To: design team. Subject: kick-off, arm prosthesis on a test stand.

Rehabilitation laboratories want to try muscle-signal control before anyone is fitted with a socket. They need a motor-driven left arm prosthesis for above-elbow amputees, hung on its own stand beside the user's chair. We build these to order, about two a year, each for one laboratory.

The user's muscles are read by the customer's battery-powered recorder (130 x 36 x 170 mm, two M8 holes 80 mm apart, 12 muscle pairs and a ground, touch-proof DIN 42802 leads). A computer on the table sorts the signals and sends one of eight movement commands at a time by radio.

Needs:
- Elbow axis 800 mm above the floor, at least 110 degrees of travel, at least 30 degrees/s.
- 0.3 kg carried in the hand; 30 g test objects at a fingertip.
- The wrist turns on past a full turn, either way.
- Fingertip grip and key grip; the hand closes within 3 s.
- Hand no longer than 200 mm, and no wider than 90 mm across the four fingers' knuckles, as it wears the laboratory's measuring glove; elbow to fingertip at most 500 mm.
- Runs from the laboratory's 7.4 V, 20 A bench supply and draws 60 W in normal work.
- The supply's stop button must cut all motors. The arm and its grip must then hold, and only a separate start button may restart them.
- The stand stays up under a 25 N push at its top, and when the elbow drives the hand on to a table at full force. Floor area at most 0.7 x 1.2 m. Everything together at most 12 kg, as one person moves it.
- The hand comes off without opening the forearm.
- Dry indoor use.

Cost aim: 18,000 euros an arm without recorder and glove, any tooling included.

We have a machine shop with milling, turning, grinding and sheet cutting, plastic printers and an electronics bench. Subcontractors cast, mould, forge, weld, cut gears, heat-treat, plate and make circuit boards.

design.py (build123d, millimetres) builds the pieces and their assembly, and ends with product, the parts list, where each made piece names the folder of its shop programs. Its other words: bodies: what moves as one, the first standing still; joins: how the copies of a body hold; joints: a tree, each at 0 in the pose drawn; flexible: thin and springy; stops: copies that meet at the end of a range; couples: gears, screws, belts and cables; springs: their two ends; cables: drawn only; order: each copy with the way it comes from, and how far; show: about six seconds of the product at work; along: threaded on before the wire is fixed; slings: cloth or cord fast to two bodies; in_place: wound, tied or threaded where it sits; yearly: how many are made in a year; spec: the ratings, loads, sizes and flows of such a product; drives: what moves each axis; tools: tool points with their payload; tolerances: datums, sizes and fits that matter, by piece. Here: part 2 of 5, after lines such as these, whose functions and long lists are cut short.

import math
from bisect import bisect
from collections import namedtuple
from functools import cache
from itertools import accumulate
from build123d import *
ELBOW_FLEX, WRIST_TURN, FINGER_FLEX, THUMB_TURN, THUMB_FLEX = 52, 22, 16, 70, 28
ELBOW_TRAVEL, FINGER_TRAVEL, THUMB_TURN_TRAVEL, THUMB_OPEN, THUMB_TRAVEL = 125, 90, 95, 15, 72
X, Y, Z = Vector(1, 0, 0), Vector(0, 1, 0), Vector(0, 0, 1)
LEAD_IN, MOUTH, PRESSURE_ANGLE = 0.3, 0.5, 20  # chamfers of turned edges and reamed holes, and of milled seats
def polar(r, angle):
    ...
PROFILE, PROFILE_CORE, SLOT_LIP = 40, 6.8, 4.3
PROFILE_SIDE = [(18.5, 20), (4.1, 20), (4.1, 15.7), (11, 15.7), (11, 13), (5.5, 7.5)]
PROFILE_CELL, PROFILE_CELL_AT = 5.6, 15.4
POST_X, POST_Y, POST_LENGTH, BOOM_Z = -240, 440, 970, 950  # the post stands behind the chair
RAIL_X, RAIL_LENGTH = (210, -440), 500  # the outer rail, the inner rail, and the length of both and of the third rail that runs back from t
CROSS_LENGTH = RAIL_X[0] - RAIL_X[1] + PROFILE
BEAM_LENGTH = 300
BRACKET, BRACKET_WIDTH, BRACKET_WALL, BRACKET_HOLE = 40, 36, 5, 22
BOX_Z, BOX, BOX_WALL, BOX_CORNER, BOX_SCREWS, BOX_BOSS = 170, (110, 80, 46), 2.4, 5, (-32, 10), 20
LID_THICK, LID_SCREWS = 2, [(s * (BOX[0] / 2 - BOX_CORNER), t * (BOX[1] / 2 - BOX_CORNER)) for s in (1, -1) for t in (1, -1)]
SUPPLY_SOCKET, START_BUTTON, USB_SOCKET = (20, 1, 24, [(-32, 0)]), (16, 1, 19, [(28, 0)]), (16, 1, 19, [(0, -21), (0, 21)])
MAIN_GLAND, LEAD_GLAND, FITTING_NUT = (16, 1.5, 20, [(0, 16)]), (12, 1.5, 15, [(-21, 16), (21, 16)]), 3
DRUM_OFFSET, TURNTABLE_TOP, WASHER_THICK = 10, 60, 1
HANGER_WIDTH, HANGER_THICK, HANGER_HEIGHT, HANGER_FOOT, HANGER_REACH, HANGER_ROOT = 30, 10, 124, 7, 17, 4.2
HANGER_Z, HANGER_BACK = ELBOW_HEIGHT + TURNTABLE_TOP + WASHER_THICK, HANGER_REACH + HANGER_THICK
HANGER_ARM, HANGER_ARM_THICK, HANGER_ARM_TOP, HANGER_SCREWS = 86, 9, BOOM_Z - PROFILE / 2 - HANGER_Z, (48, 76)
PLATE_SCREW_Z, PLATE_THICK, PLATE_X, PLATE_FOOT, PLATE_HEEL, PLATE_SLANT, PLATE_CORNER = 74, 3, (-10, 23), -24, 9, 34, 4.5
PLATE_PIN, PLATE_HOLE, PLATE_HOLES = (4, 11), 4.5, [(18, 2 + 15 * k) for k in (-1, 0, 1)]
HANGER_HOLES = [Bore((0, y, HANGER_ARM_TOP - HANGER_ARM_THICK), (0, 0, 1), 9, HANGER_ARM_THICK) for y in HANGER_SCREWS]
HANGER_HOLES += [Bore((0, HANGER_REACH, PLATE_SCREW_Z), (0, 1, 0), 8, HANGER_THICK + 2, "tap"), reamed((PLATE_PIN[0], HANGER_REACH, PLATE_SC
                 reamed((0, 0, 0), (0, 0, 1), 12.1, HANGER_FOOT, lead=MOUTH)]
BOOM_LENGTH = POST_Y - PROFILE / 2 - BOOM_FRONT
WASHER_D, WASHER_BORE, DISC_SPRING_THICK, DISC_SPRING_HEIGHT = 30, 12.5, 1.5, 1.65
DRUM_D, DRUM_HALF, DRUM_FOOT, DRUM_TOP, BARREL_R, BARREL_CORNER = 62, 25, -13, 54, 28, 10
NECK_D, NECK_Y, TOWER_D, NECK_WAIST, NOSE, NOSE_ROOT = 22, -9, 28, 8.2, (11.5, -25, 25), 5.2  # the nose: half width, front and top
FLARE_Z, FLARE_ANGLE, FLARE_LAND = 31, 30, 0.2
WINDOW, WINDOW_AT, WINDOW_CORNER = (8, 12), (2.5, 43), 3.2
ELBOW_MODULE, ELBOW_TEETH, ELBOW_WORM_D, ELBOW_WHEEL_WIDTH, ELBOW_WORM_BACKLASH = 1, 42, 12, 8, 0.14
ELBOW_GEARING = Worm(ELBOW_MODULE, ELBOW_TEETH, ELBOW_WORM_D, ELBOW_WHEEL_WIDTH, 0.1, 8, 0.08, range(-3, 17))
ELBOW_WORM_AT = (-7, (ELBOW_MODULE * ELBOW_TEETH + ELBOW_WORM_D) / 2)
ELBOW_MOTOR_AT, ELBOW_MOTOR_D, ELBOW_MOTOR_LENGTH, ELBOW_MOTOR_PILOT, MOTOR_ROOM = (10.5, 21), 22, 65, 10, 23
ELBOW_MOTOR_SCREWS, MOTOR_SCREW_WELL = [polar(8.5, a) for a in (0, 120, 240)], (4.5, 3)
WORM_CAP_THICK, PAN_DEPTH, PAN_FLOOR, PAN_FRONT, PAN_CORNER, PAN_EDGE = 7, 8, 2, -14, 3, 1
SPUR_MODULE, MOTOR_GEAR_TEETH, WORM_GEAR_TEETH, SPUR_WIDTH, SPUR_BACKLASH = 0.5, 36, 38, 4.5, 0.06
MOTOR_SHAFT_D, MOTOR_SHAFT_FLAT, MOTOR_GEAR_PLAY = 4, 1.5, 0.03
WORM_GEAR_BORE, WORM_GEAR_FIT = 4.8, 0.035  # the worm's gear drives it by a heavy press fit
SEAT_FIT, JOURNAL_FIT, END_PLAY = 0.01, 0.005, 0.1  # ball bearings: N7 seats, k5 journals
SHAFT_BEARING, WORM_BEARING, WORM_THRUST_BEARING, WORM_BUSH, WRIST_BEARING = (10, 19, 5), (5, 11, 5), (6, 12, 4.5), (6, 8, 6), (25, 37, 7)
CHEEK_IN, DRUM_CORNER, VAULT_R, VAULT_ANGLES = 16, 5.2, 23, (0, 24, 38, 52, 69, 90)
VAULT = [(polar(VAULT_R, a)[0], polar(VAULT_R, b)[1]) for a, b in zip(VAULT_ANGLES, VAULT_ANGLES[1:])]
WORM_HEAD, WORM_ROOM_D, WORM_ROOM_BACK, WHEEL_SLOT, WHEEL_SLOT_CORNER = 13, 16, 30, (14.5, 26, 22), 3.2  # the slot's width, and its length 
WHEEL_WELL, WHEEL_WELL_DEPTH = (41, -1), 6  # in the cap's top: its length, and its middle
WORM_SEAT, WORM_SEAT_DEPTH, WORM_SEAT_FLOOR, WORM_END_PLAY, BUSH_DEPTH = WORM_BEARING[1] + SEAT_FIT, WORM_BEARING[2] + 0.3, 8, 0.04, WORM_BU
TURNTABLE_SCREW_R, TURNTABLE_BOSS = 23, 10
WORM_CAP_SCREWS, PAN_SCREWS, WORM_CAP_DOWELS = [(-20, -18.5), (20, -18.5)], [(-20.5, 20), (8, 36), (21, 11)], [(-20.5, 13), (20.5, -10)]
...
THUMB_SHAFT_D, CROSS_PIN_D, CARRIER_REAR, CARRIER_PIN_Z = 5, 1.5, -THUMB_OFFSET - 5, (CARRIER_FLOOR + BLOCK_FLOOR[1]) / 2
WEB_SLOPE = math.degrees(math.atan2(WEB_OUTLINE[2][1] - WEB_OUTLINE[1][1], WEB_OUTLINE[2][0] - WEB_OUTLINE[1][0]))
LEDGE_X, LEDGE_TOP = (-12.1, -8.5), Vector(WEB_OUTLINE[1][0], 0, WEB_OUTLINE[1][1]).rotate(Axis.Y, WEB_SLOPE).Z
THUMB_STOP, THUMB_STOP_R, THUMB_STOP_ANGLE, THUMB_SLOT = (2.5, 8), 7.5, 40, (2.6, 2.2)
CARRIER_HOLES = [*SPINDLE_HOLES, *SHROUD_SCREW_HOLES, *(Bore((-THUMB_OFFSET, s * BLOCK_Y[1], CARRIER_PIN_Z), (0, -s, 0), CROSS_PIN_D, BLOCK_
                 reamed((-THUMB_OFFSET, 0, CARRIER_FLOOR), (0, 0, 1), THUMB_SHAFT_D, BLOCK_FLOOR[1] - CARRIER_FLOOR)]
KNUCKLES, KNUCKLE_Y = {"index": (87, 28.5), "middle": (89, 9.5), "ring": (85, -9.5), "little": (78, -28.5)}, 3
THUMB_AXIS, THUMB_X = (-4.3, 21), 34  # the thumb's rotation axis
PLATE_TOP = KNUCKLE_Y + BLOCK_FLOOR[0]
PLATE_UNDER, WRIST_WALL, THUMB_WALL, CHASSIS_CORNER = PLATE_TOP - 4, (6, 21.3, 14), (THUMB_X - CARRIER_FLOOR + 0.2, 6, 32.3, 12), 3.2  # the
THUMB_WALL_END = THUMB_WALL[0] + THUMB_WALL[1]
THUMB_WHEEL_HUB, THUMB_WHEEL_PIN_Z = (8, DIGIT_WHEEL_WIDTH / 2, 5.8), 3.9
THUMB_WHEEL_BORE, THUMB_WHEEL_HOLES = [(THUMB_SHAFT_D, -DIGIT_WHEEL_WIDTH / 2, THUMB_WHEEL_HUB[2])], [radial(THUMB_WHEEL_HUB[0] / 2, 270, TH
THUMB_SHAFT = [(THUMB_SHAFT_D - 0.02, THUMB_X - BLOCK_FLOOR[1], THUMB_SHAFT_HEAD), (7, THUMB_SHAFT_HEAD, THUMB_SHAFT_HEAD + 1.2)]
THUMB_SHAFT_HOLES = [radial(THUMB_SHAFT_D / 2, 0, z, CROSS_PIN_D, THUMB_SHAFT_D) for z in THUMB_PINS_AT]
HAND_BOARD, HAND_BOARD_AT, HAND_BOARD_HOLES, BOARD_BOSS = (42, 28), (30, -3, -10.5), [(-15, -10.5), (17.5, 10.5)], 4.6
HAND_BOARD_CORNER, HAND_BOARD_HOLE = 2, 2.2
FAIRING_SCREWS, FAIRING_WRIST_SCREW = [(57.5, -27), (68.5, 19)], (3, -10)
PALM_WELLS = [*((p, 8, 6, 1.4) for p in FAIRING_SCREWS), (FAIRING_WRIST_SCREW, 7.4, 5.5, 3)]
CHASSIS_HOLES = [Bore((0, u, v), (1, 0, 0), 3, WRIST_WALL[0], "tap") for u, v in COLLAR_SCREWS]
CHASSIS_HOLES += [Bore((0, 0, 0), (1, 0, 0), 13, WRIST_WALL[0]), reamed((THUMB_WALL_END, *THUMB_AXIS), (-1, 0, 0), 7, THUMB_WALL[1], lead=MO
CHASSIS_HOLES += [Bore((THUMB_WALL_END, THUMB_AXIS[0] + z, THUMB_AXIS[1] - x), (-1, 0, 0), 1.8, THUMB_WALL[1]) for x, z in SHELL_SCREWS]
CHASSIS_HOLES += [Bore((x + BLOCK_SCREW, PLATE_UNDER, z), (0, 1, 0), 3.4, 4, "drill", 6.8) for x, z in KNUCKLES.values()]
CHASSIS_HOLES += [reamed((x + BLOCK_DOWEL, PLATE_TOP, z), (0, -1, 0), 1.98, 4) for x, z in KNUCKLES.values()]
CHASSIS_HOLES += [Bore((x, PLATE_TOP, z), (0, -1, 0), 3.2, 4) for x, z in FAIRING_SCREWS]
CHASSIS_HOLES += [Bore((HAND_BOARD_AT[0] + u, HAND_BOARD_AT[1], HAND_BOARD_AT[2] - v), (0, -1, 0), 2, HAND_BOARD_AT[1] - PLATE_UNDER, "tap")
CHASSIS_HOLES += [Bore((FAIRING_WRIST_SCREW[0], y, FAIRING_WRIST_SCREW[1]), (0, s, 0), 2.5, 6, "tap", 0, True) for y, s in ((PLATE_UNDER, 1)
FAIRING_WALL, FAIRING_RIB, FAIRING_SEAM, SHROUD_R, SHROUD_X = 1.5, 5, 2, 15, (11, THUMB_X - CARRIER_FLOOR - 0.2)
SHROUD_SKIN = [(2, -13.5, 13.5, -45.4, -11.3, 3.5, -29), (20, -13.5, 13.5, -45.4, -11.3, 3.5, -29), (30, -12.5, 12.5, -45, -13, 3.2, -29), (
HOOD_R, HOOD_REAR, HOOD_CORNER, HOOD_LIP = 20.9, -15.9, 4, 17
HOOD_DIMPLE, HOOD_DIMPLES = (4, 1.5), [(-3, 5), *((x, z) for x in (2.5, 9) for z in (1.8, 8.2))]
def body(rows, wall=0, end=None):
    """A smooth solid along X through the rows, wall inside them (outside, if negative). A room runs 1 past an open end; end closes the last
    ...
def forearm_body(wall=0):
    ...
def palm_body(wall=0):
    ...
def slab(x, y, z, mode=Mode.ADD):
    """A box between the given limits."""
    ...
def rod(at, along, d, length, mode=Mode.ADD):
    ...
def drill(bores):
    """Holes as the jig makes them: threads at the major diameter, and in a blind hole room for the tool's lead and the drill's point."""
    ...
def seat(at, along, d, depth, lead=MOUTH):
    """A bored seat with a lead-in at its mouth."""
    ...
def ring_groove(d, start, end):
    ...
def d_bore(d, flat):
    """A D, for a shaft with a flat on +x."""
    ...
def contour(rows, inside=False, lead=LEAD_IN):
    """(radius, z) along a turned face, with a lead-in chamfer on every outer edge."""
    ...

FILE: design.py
def turned(outside, bore=(), lead=LEAD_IN):
    """The half section of a turned piece, in the XZ plane."""
    inner = contour(bore, True, lead) if bore else [(0, outside[0][1])]
    if not bore or bore[-1][2] < outside[-1][2]:
        inner = (inner[:-2] + [(bore[-1][0] / 2, bore[-1][2]), (0, bore[-1][2])] if bore else inner) + [(0, outside[-1][2])]
    return Face(Wire.make_polygon([(r, 0, z) for r, z in contour(outside, False, lead) + inner[::-1]]))


def prism(points, plane=Plane.XY):
    return Face(Wire.make_polygon([plane.from_local_coords((u, v, 0)) for u, v in points]))


def half_tooth(module, teeth, backlash, r):
    """Half the angle that an involute tooth takes up at radius r."""
    pitch_r, alpha = module * teeth / 2, math.radians(PRESSURE_ANGLE)
    at = math.acos(min(pitch_r * math.cos(alpha) / r, 1))
    return math.degrees((math.pi * module / 2 - backlash) / (2 * pitch_r) + math.tan(alpha) - alpha - math.tan(at) + at)


def gear_outline(module, teeth, backlash):
    """Involute teeth, the first on +x."""
    radii, edges = [module * (teeth / 2 + k) for k in (-1.25, -0.2, 1)], []
    halves = [half_tooth(module, teeth, backlash, r) for r in radii]
    for k in range(teeth):
        up, down = ([polar(r, 360 * k / teeth + s * h) for r, h in zip(radii, halves)] for s in (-1, 1))
        edges += [Edge.make_three_point_arc(*up), Edge.make_line(up[2], down[2]), Edge.make_three_point_arc(*down[::-1]), Edge.make_line(down[0], polar(radii[0], 360 * (k + 1) / teeth - halves[0]))]
    return Face(Wire(edges))


def lead_angle(module, worm_d):
    return math.degrees(math.atan(module / worm_d))


def throat_angles(gearing):
    return [360 * (k + 0.5) / gearing.teeth for k in gearing.gaps]


def throat_flank(gearing):
    """One side of a gap on +x, in the wheel's middle plane: its foot on the root, then three points of the flank's arc, the last beyond the rim."""
    module, teeth = gearing.module, gearing.teeth
    base = max(teeth / 2 * (math.cos(math.radians(PRESSURE_ANGLE)) - 1), -1)
    radii = [(module * (teeth / 2 + k), relief) for k, relief in ((-1.25, 0), (base, 0), (0, 0), (1.2, gearing.relief))]
    return [polar(r, 180 / teeth - half_tooth(module, teeth, gearing.backlash + 2 * relief, r)) for r, relief in radii]


def cut_throats(gearing):
    """Gaps that rise toward both faces as the worm's thread does, and lean by its lead angle."""
    up, down = ([(x, s * y) for x, y in throat_flank(gearing)] for s in (1, -1))
    gap = Wire([Edge.make_line(*up[:2]), Edge.make_three_point_arc(*up[1:]), Edge.make_line(up[3], down[3]), Edge.make_three_point_arc(*down[:0:-1]), Edge.make_line(down[1], down[0]), Edge.make_line(down[0], up[0])])
    sections = [gap.moved(Pos(gearing.throat - x, 0, z)) for x, z in (polar(gearing.throat, a) for a in range(-36, 37, 12))]
    throat = Solid.make_loft(sections).moved(Rot(-lead_angle(gearing.module, gearing.d), 0, 0))
    add([throat.moved(Rot(0, 0, a)) for a in throat_angles(gearing)], mode=Mode.SUBTRACT)


def worm_root_width(module, backlash):
    return module * (math.pi / 2 - 2.5 * math.tan(math.radians(PRESSURE_ANGLE))) + backlash


def cut_worm(module, d, length, backlash=0):
    """A single right-handed groove, which crosses +x at z = 0."""
    lead, root, rim = math.pi * module, d / 2 - 1.25 * module, d / 2 + 1.1 * module
    foot = worm_root_width(module, backlash) / 2
    mouth = foot + (rim - root) * math.tan(math.radians(PRESSURE_ANGLE))
    groove = prism([(root, -foot), (rim, -mouth), (rim, mouth), (root, foot)], Plane.XZ)
    turn = Solid.sweep(groove, Wire([Edge.make_helix(lead, lead, d / 2)]), is_frenet=True)
    count = math.ceil((length / 2 + mouth) / lead)
    for k in range(-count, count):
        add(turn.moved(Pos(0, 0, k * lead)), mode=Mode.SUBTRACT)


def revolved(outside, bore=(), holes=(), lead=LEAD_IN):
    with BuildPart() as piece:
        revolve(turned(outside, bore, lead), Axis.Z)
        drill(holes)
    return piece.part


# Stand

def profile_outline():
    side = PROFILE_SIDE + [(-x, y) for x, y in PROFILE_SIDE[::-1]]
    return [p for turn in (lambda x, y: (x, y), lambda x, y: (-y, x), lambda x, y: (-x, -y), lambda x, y: (y, -x)) for p in (turn(*q) for q in side)]


def profile(length):
    with BuildPart() as piece:
        with BuildSketch():
            Polygon(*profile_outline(), align=None)
            Circle(PROFILE_CORE / 2, mode=Mode.SUBTRACT)
            with GridLocations(2 * PROFILE_CELL_AT, 2 * PROFILE_CELL_AT, 2, 2):
                Rectangle(PROFILE_CELL, PROFILE_CELL, mode=Mode.SUBTRACT)
        extrude(amount=length)
    return piece.part


def make_foot_rail():
    return profile(RAIL_LENGTH)


def make_cross_rail():
    return profile(CROSS_LENGTH)


def make_post():
    return profile(POST_LENGTH)


def make_beam():
    return profile(BEAM_LENGTH)


def make_boom():
    return profile(BOOM_LENGTH)


def hanger_side():
    """Foot, bar and arm as seen from the side, (y, z)."""
    under = HANGER_ARM_TOP - HANGER_ARM_THICK
    roots = [(HANGER_BACK, under), (HANGER_BACK, HANGER_ARM_TOP), (HANGER_REACH, HANGER_FOOT)]
    with BuildSketch() as side:
        Polygon((-HANGER_WIDTH / 2 - 1, 0), (HANGER_BACK, 0), roots[0], (HANGER_ARM, under), (HANGER_ARM, HANGER_ARM_TOP), roots[1], (HANGER_BACK, HANGER_HEIGHT), (HANGER_REACH, HANGER_HEIGHT), roots[2],
                (-HANGER_WIDTH / 2 - 1, HANGER_FOOT), align=None)
        fillet([side.vertices().sort_by_distance(p)[0] for p in roots], HANGER_ROOT)
    return side.sketch


def make_hanger():
    with BuildPart() as piece:
        extrude(Plane.YZ * hanger_side(), HANGER_WIDTH / 2, both=True)
        with BuildSketch():
            Rectangle(HANGER_WIDTH, HANGER_WIDTH, align=(Align.CENTER, Align.MAX))
            Circle(HANGER_WIDTH / 2, mode=Mode.SUBTRACT)
        extrude(amount=HANGER_FOOT, mode=Mode.SUBTRACT)
        drill(HANGER_HOLES)
    return piece.part


def make_hanger_plate():
    inner, outer = PLATE_X
    with BuildPart() as piece:
        with BuildSketch() as outline:
            Polygon((inner, PLATE_FOOT), (outer, PLATE_FOOT), (outer, PLATE_HEEL + (outer - inner) * math.tan(math.radians(PLATE_SLANT))), (inner, PLATE_HEEL), align=None)
            fillet(outline.vertices(), PLATE_CORNER)
            Circle(4.2, mode=Mode.SUBTRACT)
            with Locations(PLATE_PIN):
                Circle(1.7, mode=Mode.SUBTRACT)
            with Locations(*PLATE_HOLES):
                Circle(PLATE_HOLE / 2, mode=Mode.SUBTRACT)
        extrude(amount=PLATE_THICK)
    return piece.part


def make_supply_box():
    length, width, depth = BOX
    with BuildPart() as piece:
        with BuildSketch():
            RectangleRounded(length, width, BOX_CORNER)
        extrude(amount=depth)
        with BuildSketch(Plane.XY.offset(BOX_WALL)) as room:
            Rectangle(length - 2 * BOX_WALL, width - 2 * BOX_WALL)
            with Locations(*LID_SCREWS):
                Rectangle(8, 8, mode=Mode.SUBTRACT)
            fillet(room.vertices(), 2)
        extrude(amount=depth, mode=Mode.SUBTRACT)
        for x in BOX_SCREWS:
            rod((x, 0, 0), Z, BOX_BOSS, BRACKET_WALL)
            rod((x, 0, 0), Z, 9, BRACKET_WALL, Mode.SUBTRACT)
        for d, _, _, places in (MAIN_GLAND, LEAD_GLAND):
            for y, z in places:
                rod((length / 2, y, z), -X, d + 0.5, BOX_WALL, Mode.SUBTRACT)
        for p in LID_SCREWS:
            rod((*p, depth), -Z, 2.3, 10, Mode.SUBTRACT)
    return piece.part


def make_box_lid():
    with BuildPart() as piece:
        with BuildSketch():
            RectangleRounded(*BOX[:2], BOX_CORNER)
            for d, *_, places in (SUPPLY_SOCKET, START_BUTTON, USB_SOCKET, (3, LID_SCREWS)):
                with Locations(*places):
                    Circle(d / 2 + 0.2, mode=Mode.SUBTRACT)
        extrude(amount=LID_THICK)
    return piece.part


def make_friction_washer():
    with BuildPart() as piece:
        with BuildSketch():
            Circle(WASHER_D / 2)
            Circle(WASHER_BORE / 2, mode=Mode.SUBTRACT)
        extrude(amount=WASHER_THICK)
    return piece.part


# Elbow

def drum_plan(front=-BARREL_R, corner=BARREL_CORNER):
    """Housing, cap and pan from above: round behind, flat at the cheeks and in front."""
    with BuildSketch() as plan:
        with Locations((0, DRUM_OFFSET)):
            Circle(DRUM_D / 2)
            Rectangle(DRUM_D, DRUM_D, align=(Align.CENTER, Align.MAX))
        with Locations((0, front)):
            RectangleRounded(2 * DRUM_HALF, 2 * DRUM_D, corner, align=(Align.CENTER, Align.MIN), mode=Mode.INTERSECT)
    return plan.sketch


def neck_rounds():
    """Centre and radius of the neck, the motor's tower and the boss of the rear screw."""
    return [((0, NECK_Y), NECK_D / 2), (ELBOW_MOTOR_AT, TOWER_D / 2), ((0, DRUM_OFFSET + TURNTABLE_SCREW_R), TURNTABLE_BOSS / 2)]


def belt(rounds):
    """What a taut band encloses round these circles, which are listed anticlockwise."""
    pairs = list(zip(rounds, rounds[1:] + rounds[:1]))
    leaves = [math.degrees(math.atan2(q[1] - p[1], q[0] - p[0]) - math.acos((r - s) / math.dist(p, q))) for (p, r), (q, s) in pairs]
    edges = []
    for ((p, r), (q, s)), come, go in zip(pairs, leaves[-1:] + leaves, leaves):
        arc = [Vector(p) + polar(r, come + (go - come) % 360 * k) for k in (0, 0.5, 1)]
        edges += [Edge.make_three_point_arc(*arc), Edge.make_line(arc[2], Vector(q) + polar(s, go))]
    return Face(Wire(edges))


def neck_plan():
    """Neck and tower from above, with a waist between them."""
    (p, r), (q, s), _ = neck_rounds()
    apart, near, far = math.dist(p, q), r + NECK_WAIST, s + NECK_WAIST
    line, aside = math.degrees(math.atan2(q[1] - p[1], q[0] - p[0])), math.degrees(math.acos((apart ** 2 + near ** 2 - far ** 2) / (2 * apart * near)))
    right, left = (tuple(Vector(p) + polar(near, line + side * aside))[:2] for side in (-1, 1))
    with BuildSketch() as plan:
        Polygon(p, right, q, left, align=None)
        with Locations(left, right):
            Circle(NECK_WAIST, mode=Mode.SUBTRACT)
        with Locations(p):
            Circle(r)
        add(belt(neck_rounds()[1:]))
    return plan.sketch


def flare_plan(drop=0):
    """The shoulders' outline so far below their top."""
    return belt([(p, r + FLARE_LAND + drop / math.tan(math.radians(FLARE_ANGLE))) for p, r in neck_rounds()])


def ledge_plan():
    """What stands higher than the nose: the neck, and the shoulders, which run into it in a round."""
    back = NECK_Y + NOSE_ROOT
    with BuildSketch() as plan:
        with Locations((0, NECK_Y)):
            Circle(NECK_D / 2)
            Rectangle(2 * DRUM_D, DRUM_D, align=(Align.CENTER, Align.MIN))
        for side in (1, -1):
            with Locations((side * (NECK_D / 2 + DRUM_D), back)):
                RectangleRounded(2 * DRUM_D, DRUM_D, NOSE_ROOT, align=(Align.CENTER, Align.MAX), mode=Mode.SUBTRACT)
    return plan.sketch


def barrel_side(nose=False):
    """The housing from the side, (y, z), before neck and shoulders are cut: at the cheeks, or in the middle with the nose."""
    _, front, top = NOSE
    with BuildSketch() as side:
        Circle(BARREL_R)
        Polygon((-BARREL_R, 0), (-BARREL_R, -DRUM_D), (DRUM_D, -DRUM_D), (DRUM_D, DRUM_D), (NECK_Y, DRUM_D), (NECK_Y, 0), align=None)
        if nose:
            Polygon((front, 0), (0, 0), (0, DRUM_D), (front, DRUM_D), align=None)
            fillet(side.vertices().sort_by_distance((front, top / 2))[0], NOSE_ROOT)
    return side.sketch


def wheel_room(half):
    with BuildSketch() as room:
        RectangleRounded(2 * CHEEK_IN, 2 * half, DRUM_CORNER)
    return room.sketch


def worm_room():
    with BuildSketch() as room:
        with Locations((-CHEEK_IN, 0)):
            RectangleRounded(2 * CHEEK_IN, WORM_ROOM_BACK, DRUM_CORNER, align=Align.MIN)
        with Locations(ELBOW_WORM_AT):
            Circle(WORM_ROOM_D / 2)
    return room.sketch


def make_drum():
    """The elbow's housing, open at its underside and at the top of the motor's tower."""
    half, _, top = NOSE
    with BuildPart() as beside:
        slab((-DRUM_D, DRUM_D), (-DRUM_D, NECK_Y), (0, DRUM_TOP))
        extrude(Plane.YZ * barrel_side(), DRUM_D, both=True, mode=Mode.SUBTRACT)
        extrude(Plane.YZ * barrel_side(True), half, both=True, mode=Mode.SUBTRACT)
        slab((-DRUM_HALF, DRUM_HALF), (-DRUM_D, 0), (top, DRUM_TOP))
        extrude(Plane.XY.offset(top) * ledge_plan(), DRUM_TOP, dir=Z, mode=Mode.SUBTRACT)
    with BuildPart() as piece:
        loft([Pos(0, 0, FLARE_Z - drop) * flare_plan(drop) for drop in (FLARE_Z - DRUM_FOOT, 0)], ruled=True)
        extrude(drum_plan(), DRUM_TOP, both=True, mode=Mode.INTERSECT)
        add(beside.part, mode=Mode.SUBTRACT)
        extrude(Plane.XY.offset(top) * neck_plan(), DRUM_TOP - top, dir=Z)
        for room, ceiling in [*((wheel_room(reach), z) for reach, z in VAULT), (worm_room(), WORM_HEAD)]:
            extrude(Plane.XY.offset(DRUM_FOOT) * room, ceiling - DRUM_FOOT, dir=Z, mode=Mode.SUBTRACT)
        rod((*ELBOW_MOTOR_AT, DRUM_FOOT), Z, MOTOR_ROOM, DRUM_TOP - DRUM_FOOT, Mode.SUBTRACT)
        seat((*ELBOW_WORM_AT, WORM_HEAD), Z, WORM_BUSH[1], BUSH_DEPTH, LEAD_IN)
        extrude(Plane.YZ * neck_window(), DRUM_HALF, both=True, mode=Mode.SUBTRACT)
        for side in (1, -1):
            seat((side * DRUM_HALF, 0, 0), X * -side, SHAFT_BEARING[1] - SEAT_FIT, DRUM_HALF, LEAD_IN)
        drill(DRUM_HOLES + DRUM_DOWEL_HOLES)
    return piece.part


def neck_window():
    with BuildSketch() as window:
        with Locations(WINDOW_AT):
            RectangleRounded(*WINDOW, WINDOW_CORNER)
    return window.sketch


def wheel_slot(length, middle=0):
    """Where the wheel and its stop pins dip into cap and pan."""
    with BuildSketch() as slot:
        with Locations((-CHEEK_IN, middle)):
            RectangleRounded(WHEEL_SLOT[0], length, WHEEL_SLOT_CORNER, align=(Align.MIN, Align.CENTER))
    return slot.sketch


def cap_slot():
    """With a notch through which the wheel's pin is driven."""
    with BuildSketch() as slot:
        add(wheel_slot(WHEEL_SLOT[1]))
        with Locations((ELBOW_WORM_AT[0] + SHAFT_PIN_AT / 2, 0)):
            SlotCenterToCenter(SHAFT_PIN_AT, 2 * WHEEL_SLOT_CORNER)
    return slot.sketch


def make_worm_cap():
    """It closes the housing, and carries the motor and the worm's foot."""
    with BuildPart() as piece:
        extrude(drum_plan(), WORM_CAP_THICK, dir=-Z)
        extrude(wheel_slot(*WHEEL_WELL), WHEEL_WELL_DEPTH, dir=-Z, mode=Mode.SUBTRACT)
        extrude(cap_slot(), WORM_CAP_THICK, dir=-Z, mode=Mode.SUBTRACT)
        seat((*ELBOW_WORM_AT, -WORM_CAP_THICK), Z, WORM_SEAT, WORM_SEAT_DEPTH)
        seat((*ELBOW_WORM_AT, 0), -Z, WORM_SEAT_FLOOR, WORM_CAP_THICK, LEAD_IN)
        seat((*ELBOW_MOTOR_AT, 0), -Z, ELBOW_MOTOR_PILOT, WORM_CAP_THICK)
        for p in MOTOR_SCREW_SPOTS:
            rod((*p, -WORM_CAP_THICK), Z, *MOTOR_SCREW_WELL, Mode.SUBTRACT)
        drill(WORM_CAP_HOLES + WORM_CAP_DOWEL_HOLES)
        for p, hole in zip(WORM_CAP_DOWELS, WORM_CAP_DOWEL_HOLES):
            seat((*p, 0), -Z, hole.d, 1, LEAD_IN)
    return piece.part


def pan_room():
    with BuildSketch() as room:
        add(belt([(at, SPUR_MODULE * (teeth / 2 + 2.5)) for at, teeth in ((ELBOW_WORM_AT, WORM_GEAR_TEETH), (ELBOW_MOTOR_AT, MOTOR_GEAR_TEETH))]))
        add(wheel_slot(WHEEL_SLOT[2]))
    return room.sketch


def make_gear_pan():
    """It covers the spur gears and keeps the grease in."""
    with BuildPart() as piece:
        extrude(drum_plan(PAN_FRONT, PAN_CORNER), PAN_DEPTH, dir=-Z)
        chamfer(piece.edges().group_by(Axis.Z)[0], PAN_EDGE)
        extrude(pan_room(), PAN_DEPTH - PAN_FLOOR, dir=-Z, mode=Mode.SUBTRACT)
        drill(PAN_HOLES)
    return piece.part


def make_turntable():
    with BuildPart() as piece:
        revolve(turned(TURNTABLE), Axis.Z)
        ring_groove(RIM_RING[0], *RIM_SEAT)
        drill(TURNTABLE_HOLES)
    return piece.part


def make_elbow_shaft():
    half, root = SHAFT_SQUARE / 2, SHAFT_END - STRAP_THICK
    flat = [(half, root), (SHAFT_SQUARE, root), (SHAFT_SQUARE, SHAFT_END), (half - MOUTH, SHAFT_END), (half, SHAFT_END - MOUTH)]
    with BuildPart() as piece:
        revolve(turned(ELBOW_SHAFT), Axis.Z)
        for end in (0, 180):
            for turn in (0, 90, 180, 270):
                extrude(Rot(end, 0, turn) * prism(flat, Plane.XZ), SHAFT_SQUARE, both=True, mode=Mode.SUBTRACT)
        drill(ELBOW_SHAFT_HOLES)
    return piece.part


def make_pivot_spacer():
    return revolved(PIVOT_SPACER, PIVOT_SPACER_BORE)


def make_pivot_cap():
    return revolved(PIVOT_CAP, (), PIVOT_CAP_HOLES, PIVOT_CAP_EDGE)


def make_elbow_wheel():
    with BuildPart() as piece:
        revolve(turned(ELBOW_WHEEL, ELBOW_WHEEL_BORE), Axis.Z)
        cut_throats(ELBOW_GEARING)
        drill(ELBOW_WHEEL_HOLES)
    return piece.part


def cut_bore(rows, lead=LEAD_IN):
    revolve(prism([(0, rows[0][1]), *contour(rows, True, lead), (0, rows[-1][2])], Plane.XZ), Axis.Z, mode=Mode.SUBTRACT)

def make_elbow_worm():
    with BuildPart() as piece:
        revolve(turned(ELBOW_WORM), Axis.Z)
        cut_worm(ELBOW_MODULE, ELBOW_WORM_D, ELBOW_WORM_LENGTH, ELBOW_WORM_BACKLASH)
    return piece.part


def motor_gear_bore():
    return d_bore(MOTOR_SHAFT_D + 2 * MOTOR_GEAR_PLAY, MOTOR_SHAFT_FLAT + MOTOR_GEAR_PLAY)


def make_motor_gear():
    with BuildPart() as piece:
        extrude(gear_outline(SPUR_MODULE, MOTOR_GEAR_TEETH, SPUR_BACKLASH), SPUR_WIDTH, dir=Z)
        extrude(motor_gear_bore(), SPUR_WIDTH, dir=Z, mode=Mode.SUBTRACT)
    return piece.part


def make_worm_gear():
    with BuildPart() as piece:
        extrude(gear_outline(SPUR_MODULE, WORM_GEAR_TEETH, SPUR_BACKLASH), SPUR_WIDTH, dir=Z)
        cut_bore([(WORM_GEAR_BORE, 0, SPUR_WIDTH)])
    return piece.part


def strap_outline():
    with BuildSketch() as outline:
        Circle(STRAP_EYE)
        with Locations((STRAP_LENGTH / 2, 0)):
            SlotOverall(STRAP_LENGTH, STRAP_WIDTH)
        fillet([v for v in outline.vertices() if abs(math.hypot(v.X, v.Y) - STRAP_EYE) < 0.01 and abs(abs(v.Y) - STRAP_WIDTH / 2) < 0.01], STRAP_EYE)
    return outline.sketch


def make_strap():
    with BuildPart() as piece:
        extrude(strap_outline(), STRAP_THICK, dir=Z)
        Box(STRAP_SQUARE, STRAP_SQUARE, 3 * STRAP_THICK, mode=Mode.SUBTRACT)
        with BuildSketch():
            Rectangle(STRAP_SQUARE + 2 * MOUTH, STRAP_SQUARE + 2 * MOUTH)
        extrude(amount=MOUTH, taper=45, mode=Mode.SUBTRACT)
        drill(STRAP_HOLES)
    return piece.part


# Forearm

def bar_place(angle, r0, r1):
    """A bar's outer face, which follows the taper under the skin."""
    return Rot(angle, 0, 0) * Pos(sum(BAR_SCREWS) / 2, 0, (r0 + r1) / 2) * Rot(0, math.degrees(math.atan((r0 - r1) / BAR_PITCH)), 0) * Pos(0, 0, -BAR_DEPTH)


def countersink(place, d, depth):
    """The seat and clearance hole of an ISO 10642 screw whose head is at place."""
    revolve(place * prism([(0, 3), (1.12 * d + 0.1, 3), (1.12 * d + 0.1, 0.1), (0.56 * d, -0.56 * d), (0.56 * d, -depth), (0, -depth)], Plane.XZ), Axis(place.position, Plane(place).z_dir), mode=Mode.SUBTRACT)


def bar_screws(side):
    return [bar_place(*p) * Pos(side * BAR_PITCH / 2, 0, BAR_DEPTH - 0.2) for p in BAR_PLACES]


def strap_screws():
    return [Pos(x, s * (STRAP_OUT + STRAP_WALL), 0) * Rot(-90 * s, 0, 0) for s in (1, -1) for x in STRAP_SCREWS]


def wrist_screws():
    return [Pos(WRIST_SCREW_AT, 0, 0) * Rot(a - 90, 0, 0) * Pos(0, 0, FOREARM_SKIN[-1][2]) for a in WRIST_SCREW_ANGLES]


def lead_sockets():
    return [Location(Plane(at, x_dir=facing, z_dir=Z)) for at, facing in LEAD_SOCKETS]


@cache
def forearm_tube():
    """The whole forearm wall with the pads, channels and posts on its inside, before it is parted."""
    with BuildPart() as pads:
        for side in (1, -1):
            slab((EAR_START - 1, STRAP_LENGTH + 1), (side * STRAP_IN, side * 40), (-STRAP_WIDTH / 2 - 2, STRAP_WIDTH / 2 + 2))
        for x, y in COVER_SCREWS:
            slab((x - 4.5, x + 4.5), (y - math.copysign(4.5, y), math.copysign(40, y)), (SEAM_Z - 4, 40))
        for place in BAR_PLACES:
            with Locations(bar_place(*place)):
                Box(BAR_LENGTH, BAR_WIDTH + 4, 6)
        for (x, y, top), holes, d in ((PI_AT, PI_HOLES, 7), (CONTROLLER_AT, CONTROLLER_HOLES, 6)):
            for u, v in holes:
                rod((x + u, y + v, top), -Z, d, 35)
        slab(TIE_BRIDGE[0], (-40, 40), TIE_BRIDGE[1])
        slab(TIE_BRIDGE[0], (-TIE_POST[0], TIE_POST[0]), (TIE_BRIDGE[1][1], TIE_POST[1]))
        with Locations(*(place * Pos(0, 0, LEAD_POST[1]) for place in lead_sockets())):
            Box(LEAD_POST[0], LEAD_SOCKET[1], 45, align=(Align.MAX, Align.CENTER, Align.MAX))
        slab((SLEEVE_START, WRIST_END + 5), (-40, 40), (-40, 40))
    with BuildPart() as tube:
        add(forearm_body())
        add(forearm_body(SHELL_WALL).cut(*pads.solids()).solids(), mode=Mode.SUBTRACT)
        rod((SLEEVE_START - 1, 0, 0), X, WRIST_SEAT, 50, Mode.SUBTRACT)
        for place in BAR_PLACES:
            with Locations(bar_place(*place)):
                Box(BAR_LENGTH + 1, BAR_WIDTH + 0.4, 8, align=(Align.CENTER, Align.CENTER, Align.MAX), mode=Mode.SUBTRACT)
    return tube.part


def make_lower_shell():
    side = [(EAR_START, SEAM_Z), (EAR_START, 4), (EAR_HEEL, OPENING_Z), (OPENING_END - 5, OPENING_Z), (OPENING_END + 6, -45), (SHELL_END, -45), (SHELL_END, SEAM_Z)]
    with BuildPart() as piece:
        add(forearm_tube())
        extrude(prism(side, Plane.XZ), 50, both=True, mode=Mode.INTERSECT)
        for s in (1, -1):
            slab((0, STRAP_LENGTH + 0.4), (s * (STRAP_IN - 0.5), s * STRAP_OUT), (-STRAP_WIDTH / 2 - 0.25, STRAP_WIDTH / 2 + 0.25), Mode.SUBTRACT)
        rod((0, -STRAP_OUT, 0), Y, 2 * STRAP_EYE + 14, 2 * STRAP_OUT, Mode.SUBTRACT)
        for place in strap_screws():
            for d, floor, _ in STRAP_SLEEVE:
                add(place * Solid.make_cylinder((d + STRAP_SLEEVE_PLAY) / 2, STRAP_WALL + 1, Plane.XY.offset(floor)), mode=Mode.SUBTRACT)
        for place in bar_screws(-1):
            countersink(place, 3, 5)
        for x, y in COVER_SCREWS:
            rod((x, y, SEAM_Z), -Z, 3.4, 5, Mode.SUBTRACT)
        for u, v in PI_HOLES:
            rod((PI_AT[0] + u, v, PI_AT[2]), -Z, 3.5, 7, Mode.SUBTRACT)
        for u, v in CONTROLLER_HOLES:
            rod((CONTROLLER_AT[0] + u, v, CONTROLLER_AT[2]), -Z, 1.7, 6, Mode.SUBTRACT)
    return piece.part


def make_cover():
    width, reach, under, top = COVER_TONGUE
    with BuildPart() as piece:
        add(forearm_tube())
        slab((COVER_START, COVER_END), (-50, 50), (SEAM_Z, 50), Mode.INTERSECT)
        for x, inside in zip(COVER_TABS, (31.9, 27.9)):
            for side in (1, -1):
                tab = [(inside - 2, SEAM_Z - 3), (inside, SEAM_Z - 3), (inside, SEAM_Z), (inside + 1.5, SEAM_Z), (inside - 2, SEAM_Z + 7)]
                extrude(prism([(side * y, z) for y, z in tab], Plane.YZ.offset(x)), 4, both=True)
        slab((COVER_END - 8, COVER_END), (-width / 2, width / 2), (under, top + 1.5))
        slab((COVER_END, COVER_END + reach - 0.5), (-width / 2, width / 2), (under, top - 1.1))
        for x, y in COVER_SCREWS:
            rod((x, y, SEAM_Z), Z, 4, 6, Mode.SUBTRACT)
    return piece.part


def make_wrist_section():
    side = [(SHELL_END + SEAM, -45), (WRIST_END, -45), (WRIST_END, 45), (COVER_END + SEAM, 45), (COVER_END + SEAM, SEAM_Z - SEAM), (SHELL_END + SEAM, SEAM_Z - SEAM)]
    with BuildPart() as piece:
        add(forearm_tube())
        extrude(prism(side, Plane.XZ), 50, both=True, mode=Mode.INTERSECT)
        for place in bar_screws(1) + wrist_screws():
            countersink(place, 3, 5)
    return piece.part


def make_strap_sleeve():
    return revolved(STRAP_SLEEVE, (), STRAP_SLEEVE_HOLES)


def make_bar():
    with BuildPart() as piece:
        Box(BAR_LENGTH, BAR_WIDTH, BAR_THICK, align=(Align.CENTER, Align.CENTER, Align.MAX))
        drill(BAR_HOLES)
    return piece.part


def bare_board(size, holes, d, corner):
    with BuildPart() as piece:
        with BuildSketch():
            RectangleRounded(*size, corner)
            with Locations(*holes):
                Circle(d / 2, mode=Mode.SUBTRACT)
        extrude(amount=BOARD)
    return piece.part


def make_power_board():
    return bare_board(POWER_BOARD, PI_HOLES, POWER_BOARD_HOLE, POWER_BOARD_CORNER)


def make_hand_board():
    return bare_board(HAND_BOARD, HAND_BOARD_HOLES, HAND_BOARD_HOLE, HAND_BOARD_CORNER)


# Wrist

def home_slot():
    """The way of the home switch's lead past the rotator."""
    with BuildSketch() as slot:
        with Locations(polar(HOME_R - HOME_SLOT / 2, HOME_ANGLE)):
            SlotCenterToCenter(HOME_SLOT, HOME_SLOT, rotation=HOME_ANGLE)
    return slot.sketch


def make_wrist_sleeve():
    with BuildPart() as piece:
        revolve(turned(WRIST_SLEEVE, WRIST_SLEEVE_BORE), Axis.Z)
        extrude(Plane.XY.offset(SLEEVE_START) * home_slot(), WRIST_SLEEVE_BORE[0][2] - SLEEVE_START, dir=Z, mode=Mode.SUBTRACT)
        drill(WRIST_SLEEVE_HOLES)
    return piece.part


def make_wrist_ring():
    return revolved(WRIST_RING, WRIST_RING_BORE, WRIST_RING_HOLES)


def make_wrist_hub():
    with BuildPart() as piece:
        revolve(turned(WRIST_HUB, WRIST_HUB_BORE), Axis.Z)
        ring_groove(*CLIP_GROOVE)
        ring_groove(*LOCK_GROOVE)
        chamfer(piece.edges().filter_by(GeomType.CIRCLE).filter_by_position(Axis.Z, *LOCK_GROOVE[1:]).group_by(SortBy.RADIUS)[-1], BALL_RAMP)
        with BuildSketch(Plane.XY.offset(WRIST_HUB[0][1])):
            RegularPolygon(HUB_HEX / 2, 6, major_radius=False)
        extrude(amount=WRIST_HUB_BORE[0][2] - WRIST_HUB[0][1], mode=Mode.SUBTRACT)
        drill(WRIST_HUB_HOLES)
    return piece.part


def make_collar():
    with BuildPart() as piece:
        revolve(turned(COLLAR, COLLAR_BORE), Axis.Z)
        drill(COLLAR_HOLES)
        for p in COLLAR_SCREWS:
            rod((*p, COLLAR[0][1]), Z, COLLAR_COUNTERBORE, COLLAR_SCREW_SEAT - COLLAR[0][1], Mode.SUBTRACT)
        seat((*HOME_MAGNET_AT, COLLAR[0][1]), Z, HOME_MAGNET[0] + 0.1, HOME_MAGNET[1], LEAD_IN)
    return piece.part


# Hand

def knuckle_edge(ahead):
    """A stepped line from the little finger to the index, so far ahead of each knuckle, (x, z)."""
    return [(x + ahead, z + s * 6) for x, z in list(KNUCKLES.values())[::-1] for s in (-1, 1)]


def chassis_outline():
    """The palm plate, (x, z): a seat for each finger, and bays for the thumb and its drive."""
    seats = [(x, max(min(z, 33.5), -33.5)) for x, z in knuckle_edge(3)]
    bays = [(65, 33.5), (65, 11), (THUMB_WALL_END, 11), (THUMB_WALL_END, THUMB_WALL[2]), (THUMB_WALL[0], THUMB_WALL[2]), (THUMB_WALL[0], 3.2), (WRIST_WALL[0], 3.2)]
    points = [(0, -WRIST_WALL[1]), (WRIST_WALL[0], -WRIST_WALL[1]), (30, -24), (52, -31), (64, -33.5), *seats, *bays, (WRIST_WALL[0], WRIST_WALL[1]), (0, WRIST_WALL[1])]
    with BuildSketch() as outline:
        Polygon(*points, align=None)
        fillet([v for v in outline.vertices() if any(math.dist((v.X, v.Y), p) < 0.01 for p in (*bays[1:3], *bays[5:], seats[1], seats[3], seats[6]))], CHASSIS_CORNER)
    return outline.sketch


def chassis_walls():
    """What stands on the plate: limits in x and z, and the top."""
    return [((0, WRIST_WALL[0]), (-WRIST_WALL[1], WRIST_WALL[1]), WRIST_WALL[2]), ((THUMB_WALL[0] + 2, THUMB_WALL_END), (11 + CHASSIS_CORNER, THUMB_WALL[2]), THUMB_WALL[3]),
            ((THUMB_WALL[0], THUMB_WALL_END), (11 + CHASSIS_CORNER, THUMB_WALL[2]), THUMB_AXIS[0] + 6)]


def board_bosses():
    return [(HAND_BOARD_AT[0] + u, HAND_BOARD_AT[2] - v) for u, v in HAND_BOARD_HOLES]


def make_chassis():
    with BuildPart() as piece:
        extrude(Plane.XZ.offset(-PLATE_UNDER) * chassis_outline(), PLATE_TOP - PLATE_UNDER, dir=Y)
        for x, z, top in chassis_walls():
            slab(x, (PLATE_UNDER, top), z)
        for x, z in board_bosses():
            rod((x, PLATE_TOP, z), Y, BOARD_BOSS, HAND_BOARD_AT[1] - PLATE_TOP)
        drill(CHASSIS_HOLES)
    return piece.part


def thumb_opening(play):
    """What the thumb's shroud sweeps as it turns."""
    with BuildSketch(Plane.YZ.offset(SHROUD_X[0] - play)) as swept:
        with Locations(THUMB_AXIS):
            Circle(SHROUD_R + play)
            for angle in (90, 135, 90 + THUMB_TURN_TRAVEL):
                with Locations(Rot(0, 0, angle)):
                    Rectangle(50, 2 * (SHROUD_SKIN[0][2] + play), align=(Align.MIN, Align.CENTER))
    return Solid.extrude(swept.sketch.face(), X * (SHROUD_X[1] - SHROUD_X[0] + 2 * play))


def knuckle_line(back):
    """All that lies beyond a line so far behind the knuckles."""
    line = knuckle_edge(-back)
    return prism([(line[0][0], -50), *line, (line[-1][0], 50), (150, 50), (150, -50)], Plane.XZ)


@cache
def palm_tube():
    """Both fairings in one, with their screw bosses and a rib beside the thumb's opening."""
    with BuildPart() as bosses:
        for (x, z), boss, *_ in PALM_WELLS:
            rod((x, PLATE_UNDER, z), -Y, boss, 30)
            rod((x, WRIST_WALL[2] if x < 10 else PLATE_TOP, z), Y, 7.4 if x < 10 else 6, 45)
    with BuildPart() as rib:
        slab((WRIST_WALL[0] + 0.4, SHROUD_X[0]), (-40, 40), (-2, 40))
        add(palm_body(FAIRING_RIB), mode=Mode.SUBTRACT)
    with BuildPart() as tube:
        add(palm_body())
        add(palm_body(FAIRING_WALL).cut(*bosses.solids(), rib.part).solids(), mode=Mode.SUBTRACT)
        add(thumb_opening(0.6), mode=Mode.SUBTRACT)
        extrude(knuckle_line(-2.5), 50, both=True, mode=Mode.SUBTRACT)
    return tube.part


def fairing_half():
    """The palm's side of the seam; the back fairing's two long bosses reach across it."""
    with BuildPart() as half:
        slab((-1, 100), (-40, FAIRING_SEAM), (-50, 50))
        for x, z in FAIRING_SCREWS:
            rod((x, PLATE_TOP - 1, z), Y, 6.6, 20, Mode.SUBTRACT)
    return half.part


def make_palm_fairing():
    with BuildPart() as piece:
        add(palm_tube())
        add(fairing_half(), mode=Mode.INTERSECT)
        for (x, z), _, counterbore, seat in PALM_WELLS:
            rod((x, PLATE_UNDER, z), -Y, 3, 30, Mode.SUBTRACT)
            rod((x, PLATE_UNDER - seat, z), -Y, counterbore, 30, Mode.SUBTRACT)
    return piece.part


def make_back_fairing():
    x, z = FAIRING_WRIST_SCREW
    with BuildPart() as piece:
        add(palm_tube())
        add(fairing_half(), mode=Mode.SUBTRACT)
        extrude(Pos(0, KNUCKLE_Y + 11, 0) * knuckle_line(14.5), 30, dir=Y, mode=Mode.SUBTRACT)
        rod((x, WRIST_WALL[2], z), Y, 3, 30, Mode.SUBTRACT)
        rod((x, WRIST_WALL[2] + 3, z), Y, 5.5, 30, Mode.SUBTRACT)
        for x, z in FAIRING_SCREWS:
            rod((x, PLATE_TOP, z), Y, 2.2, 9, Mode.SUBTRACT)
    return piece.part


def block_side(floor, rear):
    """A knuckle fork from the side, (x, z)."""
    with BuildSketch() as side:
        Circle(BLOCK_EYE)
        Polygon((rear, floor), (BLOCK_X[1], floor), (BLOCK_X[1], BLOCK_FLOOR[1]), (BLOCK_EYE, 0), polar(BLOCK_EYE, 120), (rear, BLOCK_FLOOR[1] + 2), align=None)
    return side.sketch


def knuckle_fork(floor, rear, holes):
    """Two cheeks for the spindle, and a rib on which the flat of the worm wheel bears."""
    gap = [(BLOCK_Y[0], BLOCK_FLOOR[1]), (BLOCK_Y[0], BLOCK_EYE - FORK_LEAD), (BLOCK_Y[0] + FORK_LEAD + 1, BLOCK_EYE + 1)]
    with BuildPart() as piece:
        extrude(Plane.XZ * block_side(floor, rear), BLOCK_Y[1], both=True)
        extrude(prism(gap + [(-y, z) for y, z in gap[::-1]], Plane.YZ), 30, both=True, mode=Mode.SUBTRACT)
        slab((BLOCK_RIB[0], BLOCK_X[1]), (-BLOCK_RIB[1], BLOCK_RIB[1]), (BLOCK_FLOOR[1], RIB_TOP))
        drill(holes)
    return piece.part


def make_knuckle_block():
    return knuckle_fork(BLOCK_FLOOR[0], BLOCK_X[0], BLOCK_HOLES)


def thumb_slot():
    """The way of the stop dowel under the carrier."""
    with BuildSketch() as slot:
        with BuildLine(mode=Mode.PRIVATE):
            arc = CenterArc((-THUMB_OFFSET, 0), THUMB_STOP_R, -THUMB_STOP_ANGLE, THUMB_TURN_TRAVEL)
        SlotArc(arc, THUMB_SLOT[0])
    return slot.sketch


def make_thumb_carrier():
    with BuildPart() as piece:
        add(knuckle_fork(CARRIER_FLOOR, CARRIER_REAR, ()))
        slab(LEDGE_X, (-BLOCK_Y[0], BLOCK_Y[0]), (BLOCK_FLOOR[1], LEDGE_TOP))
        extrude(Plane.XY.offset(CARRIER_FLOOR) * thumb_slot(), THUMB_SLOT[1], dir=Z, mode=Mode.SUBTRACT)
        drill(CARRIER_HOLES)
    return piece.part


def make_thumb_shaft():
    return revolved(THUMB_SHAFT, (), THUMB_SHAFT_HOLES)


def hood_room():
    """What the thumb sweeps in its shroud."""
    roof = polar(HOOD_R, 90 - WEB_SLOPE)
    ahead = tuple(a + b for a, b in zip(roof, polar(40, -WEB_SLOPE)))
    with BuildPart() as room:
        with BuildSketch(Plane.XZ):
            with BuildLine():
                rear = (HOOD_REAR, math.sqrt(HOOD_R ** 2 - HOOD_REAR ** 2))
                Polyline(roof, ahead, (ahead[0], -20), (HOOD_REAR, -20), rear)
                ThreePointArc(rear, (0, HOOD_R), roof)
            make_face()
        extrude(amount=BLOCK_Y[1], both=True)
        fillet([e for e in room.edges() if abs(e.center().Y) > 1 and e.center().Z > SHROUD_SLOT_Z], HOOD_CORNER)
        slab((HOOD_LIP, 30), (-BLOCK_Y[1], BLOCK_Y[1]), (0, 30))
        slab((CARRIER_REAR - 0.4, 0), (-BLOCK_Y[1], BLOCK_Y[1]), (-20, 6))
    return room.part


def make_thumb_shroud():
    """In the carrier's frame: a drum round the thumb's rotation axis, with a window for the motor's lead, and a hood round its knuckle."""
    with BuildPart() as piece:
        rod((-THUMB_OFFSET, 0, THUMB_X - SHROUD_X[1]), Z, 2 * SHROUD_R, SHROUD_X[1] - SHROUD_X[0])
        add(body(SHROUD_SKIN).moved(Pos(-THUMB_OFFSET, 0, THUMB_X)))
        add(hood_room(), mode=Mode.SUBTRACT)
        with BuildSketch(Plane.XZ):
            Polygon((0, 0), (0, -30), (30, -30), (30, 30), (HOOD_LIP, 30), (HOOD_LIP, 0), align=None)
            Circle(HOOD_LIP, mode=Mode.SUBTRACT)
        extrude(amount=20, both=True, mode=Mode.SUBTRACT)
        with BuildSketch(Plane.YZ):
            with Locations((0, SHROUD_SLOT_Z)):
                RectangleRounded(*SHROUD_WINDOW)
        extrude(amount=-THUMB_OFFSET - SHROUD_R - 1, mode=Mode.SUBTRACT)
        for side in (1, -1):
            rod((-THUMB_OFFSET, 0, CARRIER_PIN_Z), Y * side, CROSS_PIN_D + 0.9, 20, Mode.SUBTRACT)
            rod((SHROUD_SCREW[0], 0, SHROUD_SCREW[1]), Y * side, 2.3, 20, Mode.SUBTRACT)
            rod((SHROUD_SCREW[0], side * (BLOCK_Y[1] + 2), SHROUD_SCREW[1]), Y * side, 4.2, 20, Mode.SUBTRACT)
        for x, z in HOOD_DIMPLES:
            rod((x, SHROUD_SKIN[0][1] + HOOD_DIMPLE[1], z), -Y, HOOD_DIMPLE[0], 5, Mode.SUBTRACT)
    return piece.part


def bracket_limbs():
    """What stands on the bracket's web: limits in x and z, and how far it reaches."""
    return [(LIMB_X, LIMB_Z, LIMB_Y), (LIMB_X, (-LIMB_Z[1], -LIMB_Z[0]), LIMB_Y), (*PILOT_POST, LIMB_Y), ((MOTOR_LIMB[0], DIGIT_MOTOR_FACE), MOTOR_LIMB[1:3], MOTOR_LIMB[3])]


def drive_bracket(holes):
    with BuildPart() as piece:
        extrude(prism(WEB_OUTLINE, Plane.XZ.offset(-WEB_Y[0])), WEB_Y[1] - WEB_Y[0], dir=Y)
        for x, z, y in bracket_limbs():
            slab(x, (y, WEB_Y[0]), z)
        rod((0, SPINDLE_BOSS[1], 0), Y, 2 * SPINDLE_BOSS[0], WEB_Y[0] - SPINDLE_BOSS[1])
        drill(holes)
    return piece.part


def make_worm_bracket():
    return drive_bracket(DIGIT_BRACKET_HOLES)


def make_thumb_bracket():
    return drive_bracket(THUMB_BRACKET_HOLES)


def digit_worm_bore():
    return Rot(0, 0, -FLAT_TURN) * d_bore(*WORM_BORE)


def make_digit_worm():
    with BuildPart() as piece:
        revolve(turned(DIGIT_WORM, lead=DIGIT_WORM_EDGE), Axis.Z)
        cut_worm(DIGIT_MODULE, DIGIT_WORM_D, DIGIT_WORM_LENGTH, DIGIT_WORM_BACKLASH)
        extrude(digit_worm_bore(), DIGIT_WORM_LENGTH, both=True, mode=Mode.SUBTRACT)
    return piece.part


def make_worm_pin():
    with BuildPart() as piece:
        revolve(turned(WORM_PIN), Axis.Z)
        for flat, start in WORM_PIN_FLATS:
            slab((flat, 3), (-3, 3), (start, WORM_PIN[-1][2]), Mode.SUBTRACT)
    return piece.part


def small_wheel(hub, bore, holes):
    with BuildPart() as piece:
        Cylinder(DIGIT_MODULE * (DIGIT_TEETH + 2) / 2, DIGIT_WHEEL_WIDTH)
        cut_throats(DIGIT_GEARING)
        rod((0, 0, hub[1]), Z, hub[0], hub[2] - hub[1])
        cut_bore(bore)
        drill(holes)
    return piece.part


def make_digit_wheel():
    """Its hub is the drum on which the finger's cord winds."""
    with BuildPart() as piece:
        add(small_wheel(DIGIT_WHEEL_HUB, DIGIT_WHEEL_BORE, DIGIT_WHEEL_HOLES))
        slab((-10, 10), (WHEEL_FLAT, 10), (-10, WHEEL_FLAT_END), Mode.SUBTRACT)
        slab((-10, 10), (KNOT_SEAT, 10), (WHEEL_FLAT_END, 10), Mode.SUBTRACT)
    return piece.part


def make_thumb_wheel():
    return small_wheel(THUMB_WHEEL_HUB, THUMB_WHEEL_BORE, THUMB_WHEEL_HOLES)

@cache
def knuckle_hood():
    """The hollow knuckle, open to the palm, before it is parted into housing and cap."""
    with BuildPart() as hood:
        with BuildSketch(Plane.XZ) as side:
            Polygon((KNUCKLE_REAR, KNUCKLE_BOTTOM), (0, KNUCKLE_BOTTOM), (0, 0), (5.5, 0), (5.5, KNUCKLE_TOP), (KNUCKLE_REAR, KNUCKLE_TOP), align=None)
            fillet(side.vertices().sort_by_distance((KNUCKLE_REAR, KNUCKLE_TOP))[0], 9)
            Circle(-KNUCKLE_BOTTOM)
        extrude(amount=KNUCKLE_HALF, both=True)
        fillet([e for e in hood.edges() if abs(abs(e.center().Y) - KNUCKLE_HALF) < 0.01 and (e.center().Z > 15 or e.center().X < KNUCKLE_REAR + 0.1)], 1.6)
        with BuildSketch(Plane.XZ.offset(-KNUCKLE_ROOM[0])) as room:
            Polygon((KNUCKLE_REAR + KNUCKLE_WALL, -10), (10, -10), (10, 2), (3.9, 3.8), (0, 7.5), (0, KNUCKLE_TOP - 1.7), (KNUCKLE_REAR + KNUCKLE_WALL, KNUCKLE_TOP - 1.7), align=None)
            fillet(room.vertices().sort_by_distance((KNUCKLE_REAR, KNUCKLE_TOP))[0], 7.5)
        extrude(amount=KNUCKLE_ROOM[0] - KNUCKLE_ROOM[1], mode=Mode.SUBTRACT)
        for x, z in SHELL_SCREWS:
            rod((x, 0, z), Y, 1.8, 10, Mode.SUBTRACT)
    return hood.part


def make_knuckle_cap():
    with BuildPart() as piece:
        add(knuckle_hood())
        slab((-20, CAP_SEAM - 0.1), (-10, 10), (-10, 25), Mode.INTERSECT)
        rod((-20, *LEAD_EXIT), X, 1.8, 8, Mode.SUBTRACT)
    return piece.part


def make_digit_housing():
    (x, z), end = MIDDLE_JOINT, HOUSING_SKIN[-1][0]
    with BuildPart() as piece:
        add(knuckle_hood())
        slab((CAP_SEAM, 10), (-10, 10), (-10, 25), Mode.INTERSECT)
        add(body(HOUSING_SKIN))
        with BuildSketch(Plane.XZ.offset(EAR_Y[0]), Plane.XZ.offset(-EAR_Y[1])):
            with Locations((x, z)):
                Circle(EAR_R)
            Polygon((end - 5, z - 4), (x, z - EAR_R + 0.3), (x, z + EAR_R - 0.3), (end - 5, z + 4), align=None)
        extrude(amount=EAR_Y[1] - EAR_Y[0])
        rod((end, SPRING_Y, z - SPRING_SHIN - SPRING_KNEE_R), -X, SPRING_SEAT_D, end - x - spring_ends()[0].X, Mode.SUBTRACT)
        rod((CAP_SEAM, 0, DIGIT_MOTOR_Z), X, DIGIT_MOTOR_D + 0.5, end - CAP_SEAM - 1, Mode.SUBTRACT)
        rod((0, *LEAD_WAY), X, 1.6, end - 1, Mode.SUBTRACT)
        rod((0, KNUCKLE_ROOM[0], 0), Y, DIGIT_MODULE * (DIGIT_TEETH + 2) + 1, KNUCKLE_ROOM[1] - KNUCKLE_ROOM[0], Mode.SUBTRACT)
        slab(*HOUSING_WINDOW, Mode.SUBTRACT)
        extrude(prism([(0, 0), (end + 0.1, 0), (end + 0.1, z - CORD_DRUM_R + CORD), (0, CORD_HUB_R + CORD)], Plane.XZ.offset(-CORD_Y)), 0.7, both=True, mode=Mode.SUBTRACT)
        drill(HOUSING_HOLES)
    return piece.part


def cord_line():
    """From the middle joint: z runs along the cord from where it leaves the drum."""
    return Pos(0, CORD_OUT_Y, 0) * Rot(0, -ADJUSTER_RISE, 0) * Pos(0, 0, -CORD_DRUM_R) * Rot(0, 90, 0)


def finger_tip(rows):
    """Origin on the middle joint. The spring lies between two cheeks with a heel; the cord's adjuster is reached through a well in the back."""
    line, (heel, low, top) = Plane(cord_line()), TONGUE_HEEL
    with BuildPart() as piece:
        add(body(rows, end=TIP_END))
        for d, start in ((ADJUSTER[0][0] + 0.3, 0), (ADJUSTER_INSERT[1], ADJUSTER_INSERT_AT - ADJUSTER_INSERT[2]), (ADJUSTER_WELL_D, ADJUSTER_INSERT_AT)):
            rod(line.offset(start).origin, line.z_dir, d, 30, Mode.SUBTRACT)
        rod((0, spring_ends()[1].Y, SPRING_R + (SPRING_WIRE - SPRING_SEAT_D) / 2), X, SPRING_SEAT_D, SPRING_LEG + 1, Mode.SUBTRACT)
        with BuildSketch(Plane.XZ.offset(-TONGUE_HALF), Plane.XZ.offset(-DRUM_SHOULDER - TONGUE_CHEEK)):
            Circle(TONGUE_R)
            Polygon((0, -TONGUE_R + 0.1), (TIP_START, -3.7), (TIP_START, top), (heel, top), (heel, low), (0.1 - TONGUE_R, 0), align=None)
        extrude(amount=TONGUE_CHEEK)
        drill(TIP_HOLES)
    return piece.part


def make_finger_tip():
    return finger_tip(TIP_SKIN)


def make_short_tip():
    return finger_tip(SHORT_TIP_SKIN)


def make_thumb_tip():
    """Its square tongue butts on the end of the housing, so one pin holds it stiff."""
    with BuildPart() as piece:
        add(body(THUMB_TIP_SKIN, end=TIP_END))
        slab((HOUSING_SKIN[-1][0] - MIDDLE_JOINT[0], 9), (-TONGUE_HALF, TONGUE_HALF), (-6.5, 6.5))
        drill(THUMB_TIP_HOLES)
    return piece.part


def spring_path():
    """From the middle joint, as the finger stands: a foot in the housing's end, up to the coils, and a leg in the tip."""
    coils = Edge.make_helix(SPRING_PITCH, SPRING_PITCH * SPRING_WOUND, SPRING_R).moved(Location(Plane((0, SPRING_Y, 0), x_dir=-X, z_dir=Y)))
    knee = coils @ 0 - Z * SPRING_SHIN
    ankle = knee - (X + Z) * SPRING_KNEE_R
    leg = X.rotate(Axis.Y, FINGER_FLEX * TIP_RATIO) * SPRING_LEG
    return [Edge.make_line(ankle - X * SPRING_FOOT, ankle), Edge.make_tangent_arc(ankle, X, knee), Edge.make_line(knee, coils @ 0), coils, Edge.make_line(coils @ 1, coils @ 1 + leg)]


def spring_ends():
    path = spring_path()
    return path[0] @ 0, path[-1] @ 1


def make_return_spring():
    with BuildPart() as piece:
        with BuildSketch(Plane(spring_ends()[0], z_dir=X)):
            Circle(SPRING_WIRE / 2)
        sweep(path=Wire(spring_path()))
    return piece.part


def make_cord_drum():
    return revolved(CORD_DRUM, CORD_DRUM_BORE)


def make_cord_adjuster():
    (width, depth), (d, _, top) = ADJUSTER_SLOT, ADJUSTER[1]
    with BuildPart() as piece:
        revolve(turned(ADJUSTER), Axis.Z)
        drill(ADJUSTER_HOLES)
        slab((-d, d), (-width / 2, width / 2), (top - depth, top), Mode.SUBTRACT)
    return piece.part


# Bought parts

def screw(d, length, head, socket):
    """head: (radius, z) from the shank outward. socket: across flats, depth."""
    top = head[-1][1]
    with BuildPart() as piece:
        revolve(prism([(0, -length), (0.4 * d, -length), (d / 2, -length + 0.1 * d), *head, (0, top)], Plane.XZ), Axis.Z)
        with BuildSketch(Plane.XY.offset(top)):
            RegularPolygon(socket[0] / 2, 6, major_radius=False)
        extrude(amount=-socket[1], mode=Mode.SUBTRACT)
    return piece.part


def cap_screw(d, length):
    r = {1.6: 1.5, 2: 1.9, 3: 2.75}[d]
    return screw(d, length, [(d / 2, 0), (r, 0), (r, 0.9 * d), (r - 0.1 * d, d)], (0.8 * d, 0.55 * d))


def button_screw(d, length):
    r, k = {3: (2.85, 1.65), 8: (7, 4.4)}[d]
    return screw(d, length, [(d / 2, 0), (r, 0), (r, 0.15 * k), (0.9 * r, 0.4 * k), (0.7 * r, 0.75 * k), (0.42 * r, k)], (0.6 * d, 0.6 * k))


def pan_screw(d, length):
    r, k = {2: (2, 1.6), 2.2: (2.1, 1.8), 2.5: (2.5, 2.1), 2.9: (2.75, 2.4)}[d]
    return screw(d, length, [(d / 2, 0), (r, 0), (r, 0.45 * k), (0.6 * r, k)], (0.7 * d, 0.5 * k))


def countersunk_screw(d, length):
    return screw(d, length, [(d / 2, -0.62 * d), (1.12 * d, 0)], (0.62 * d, 0.4 * d))
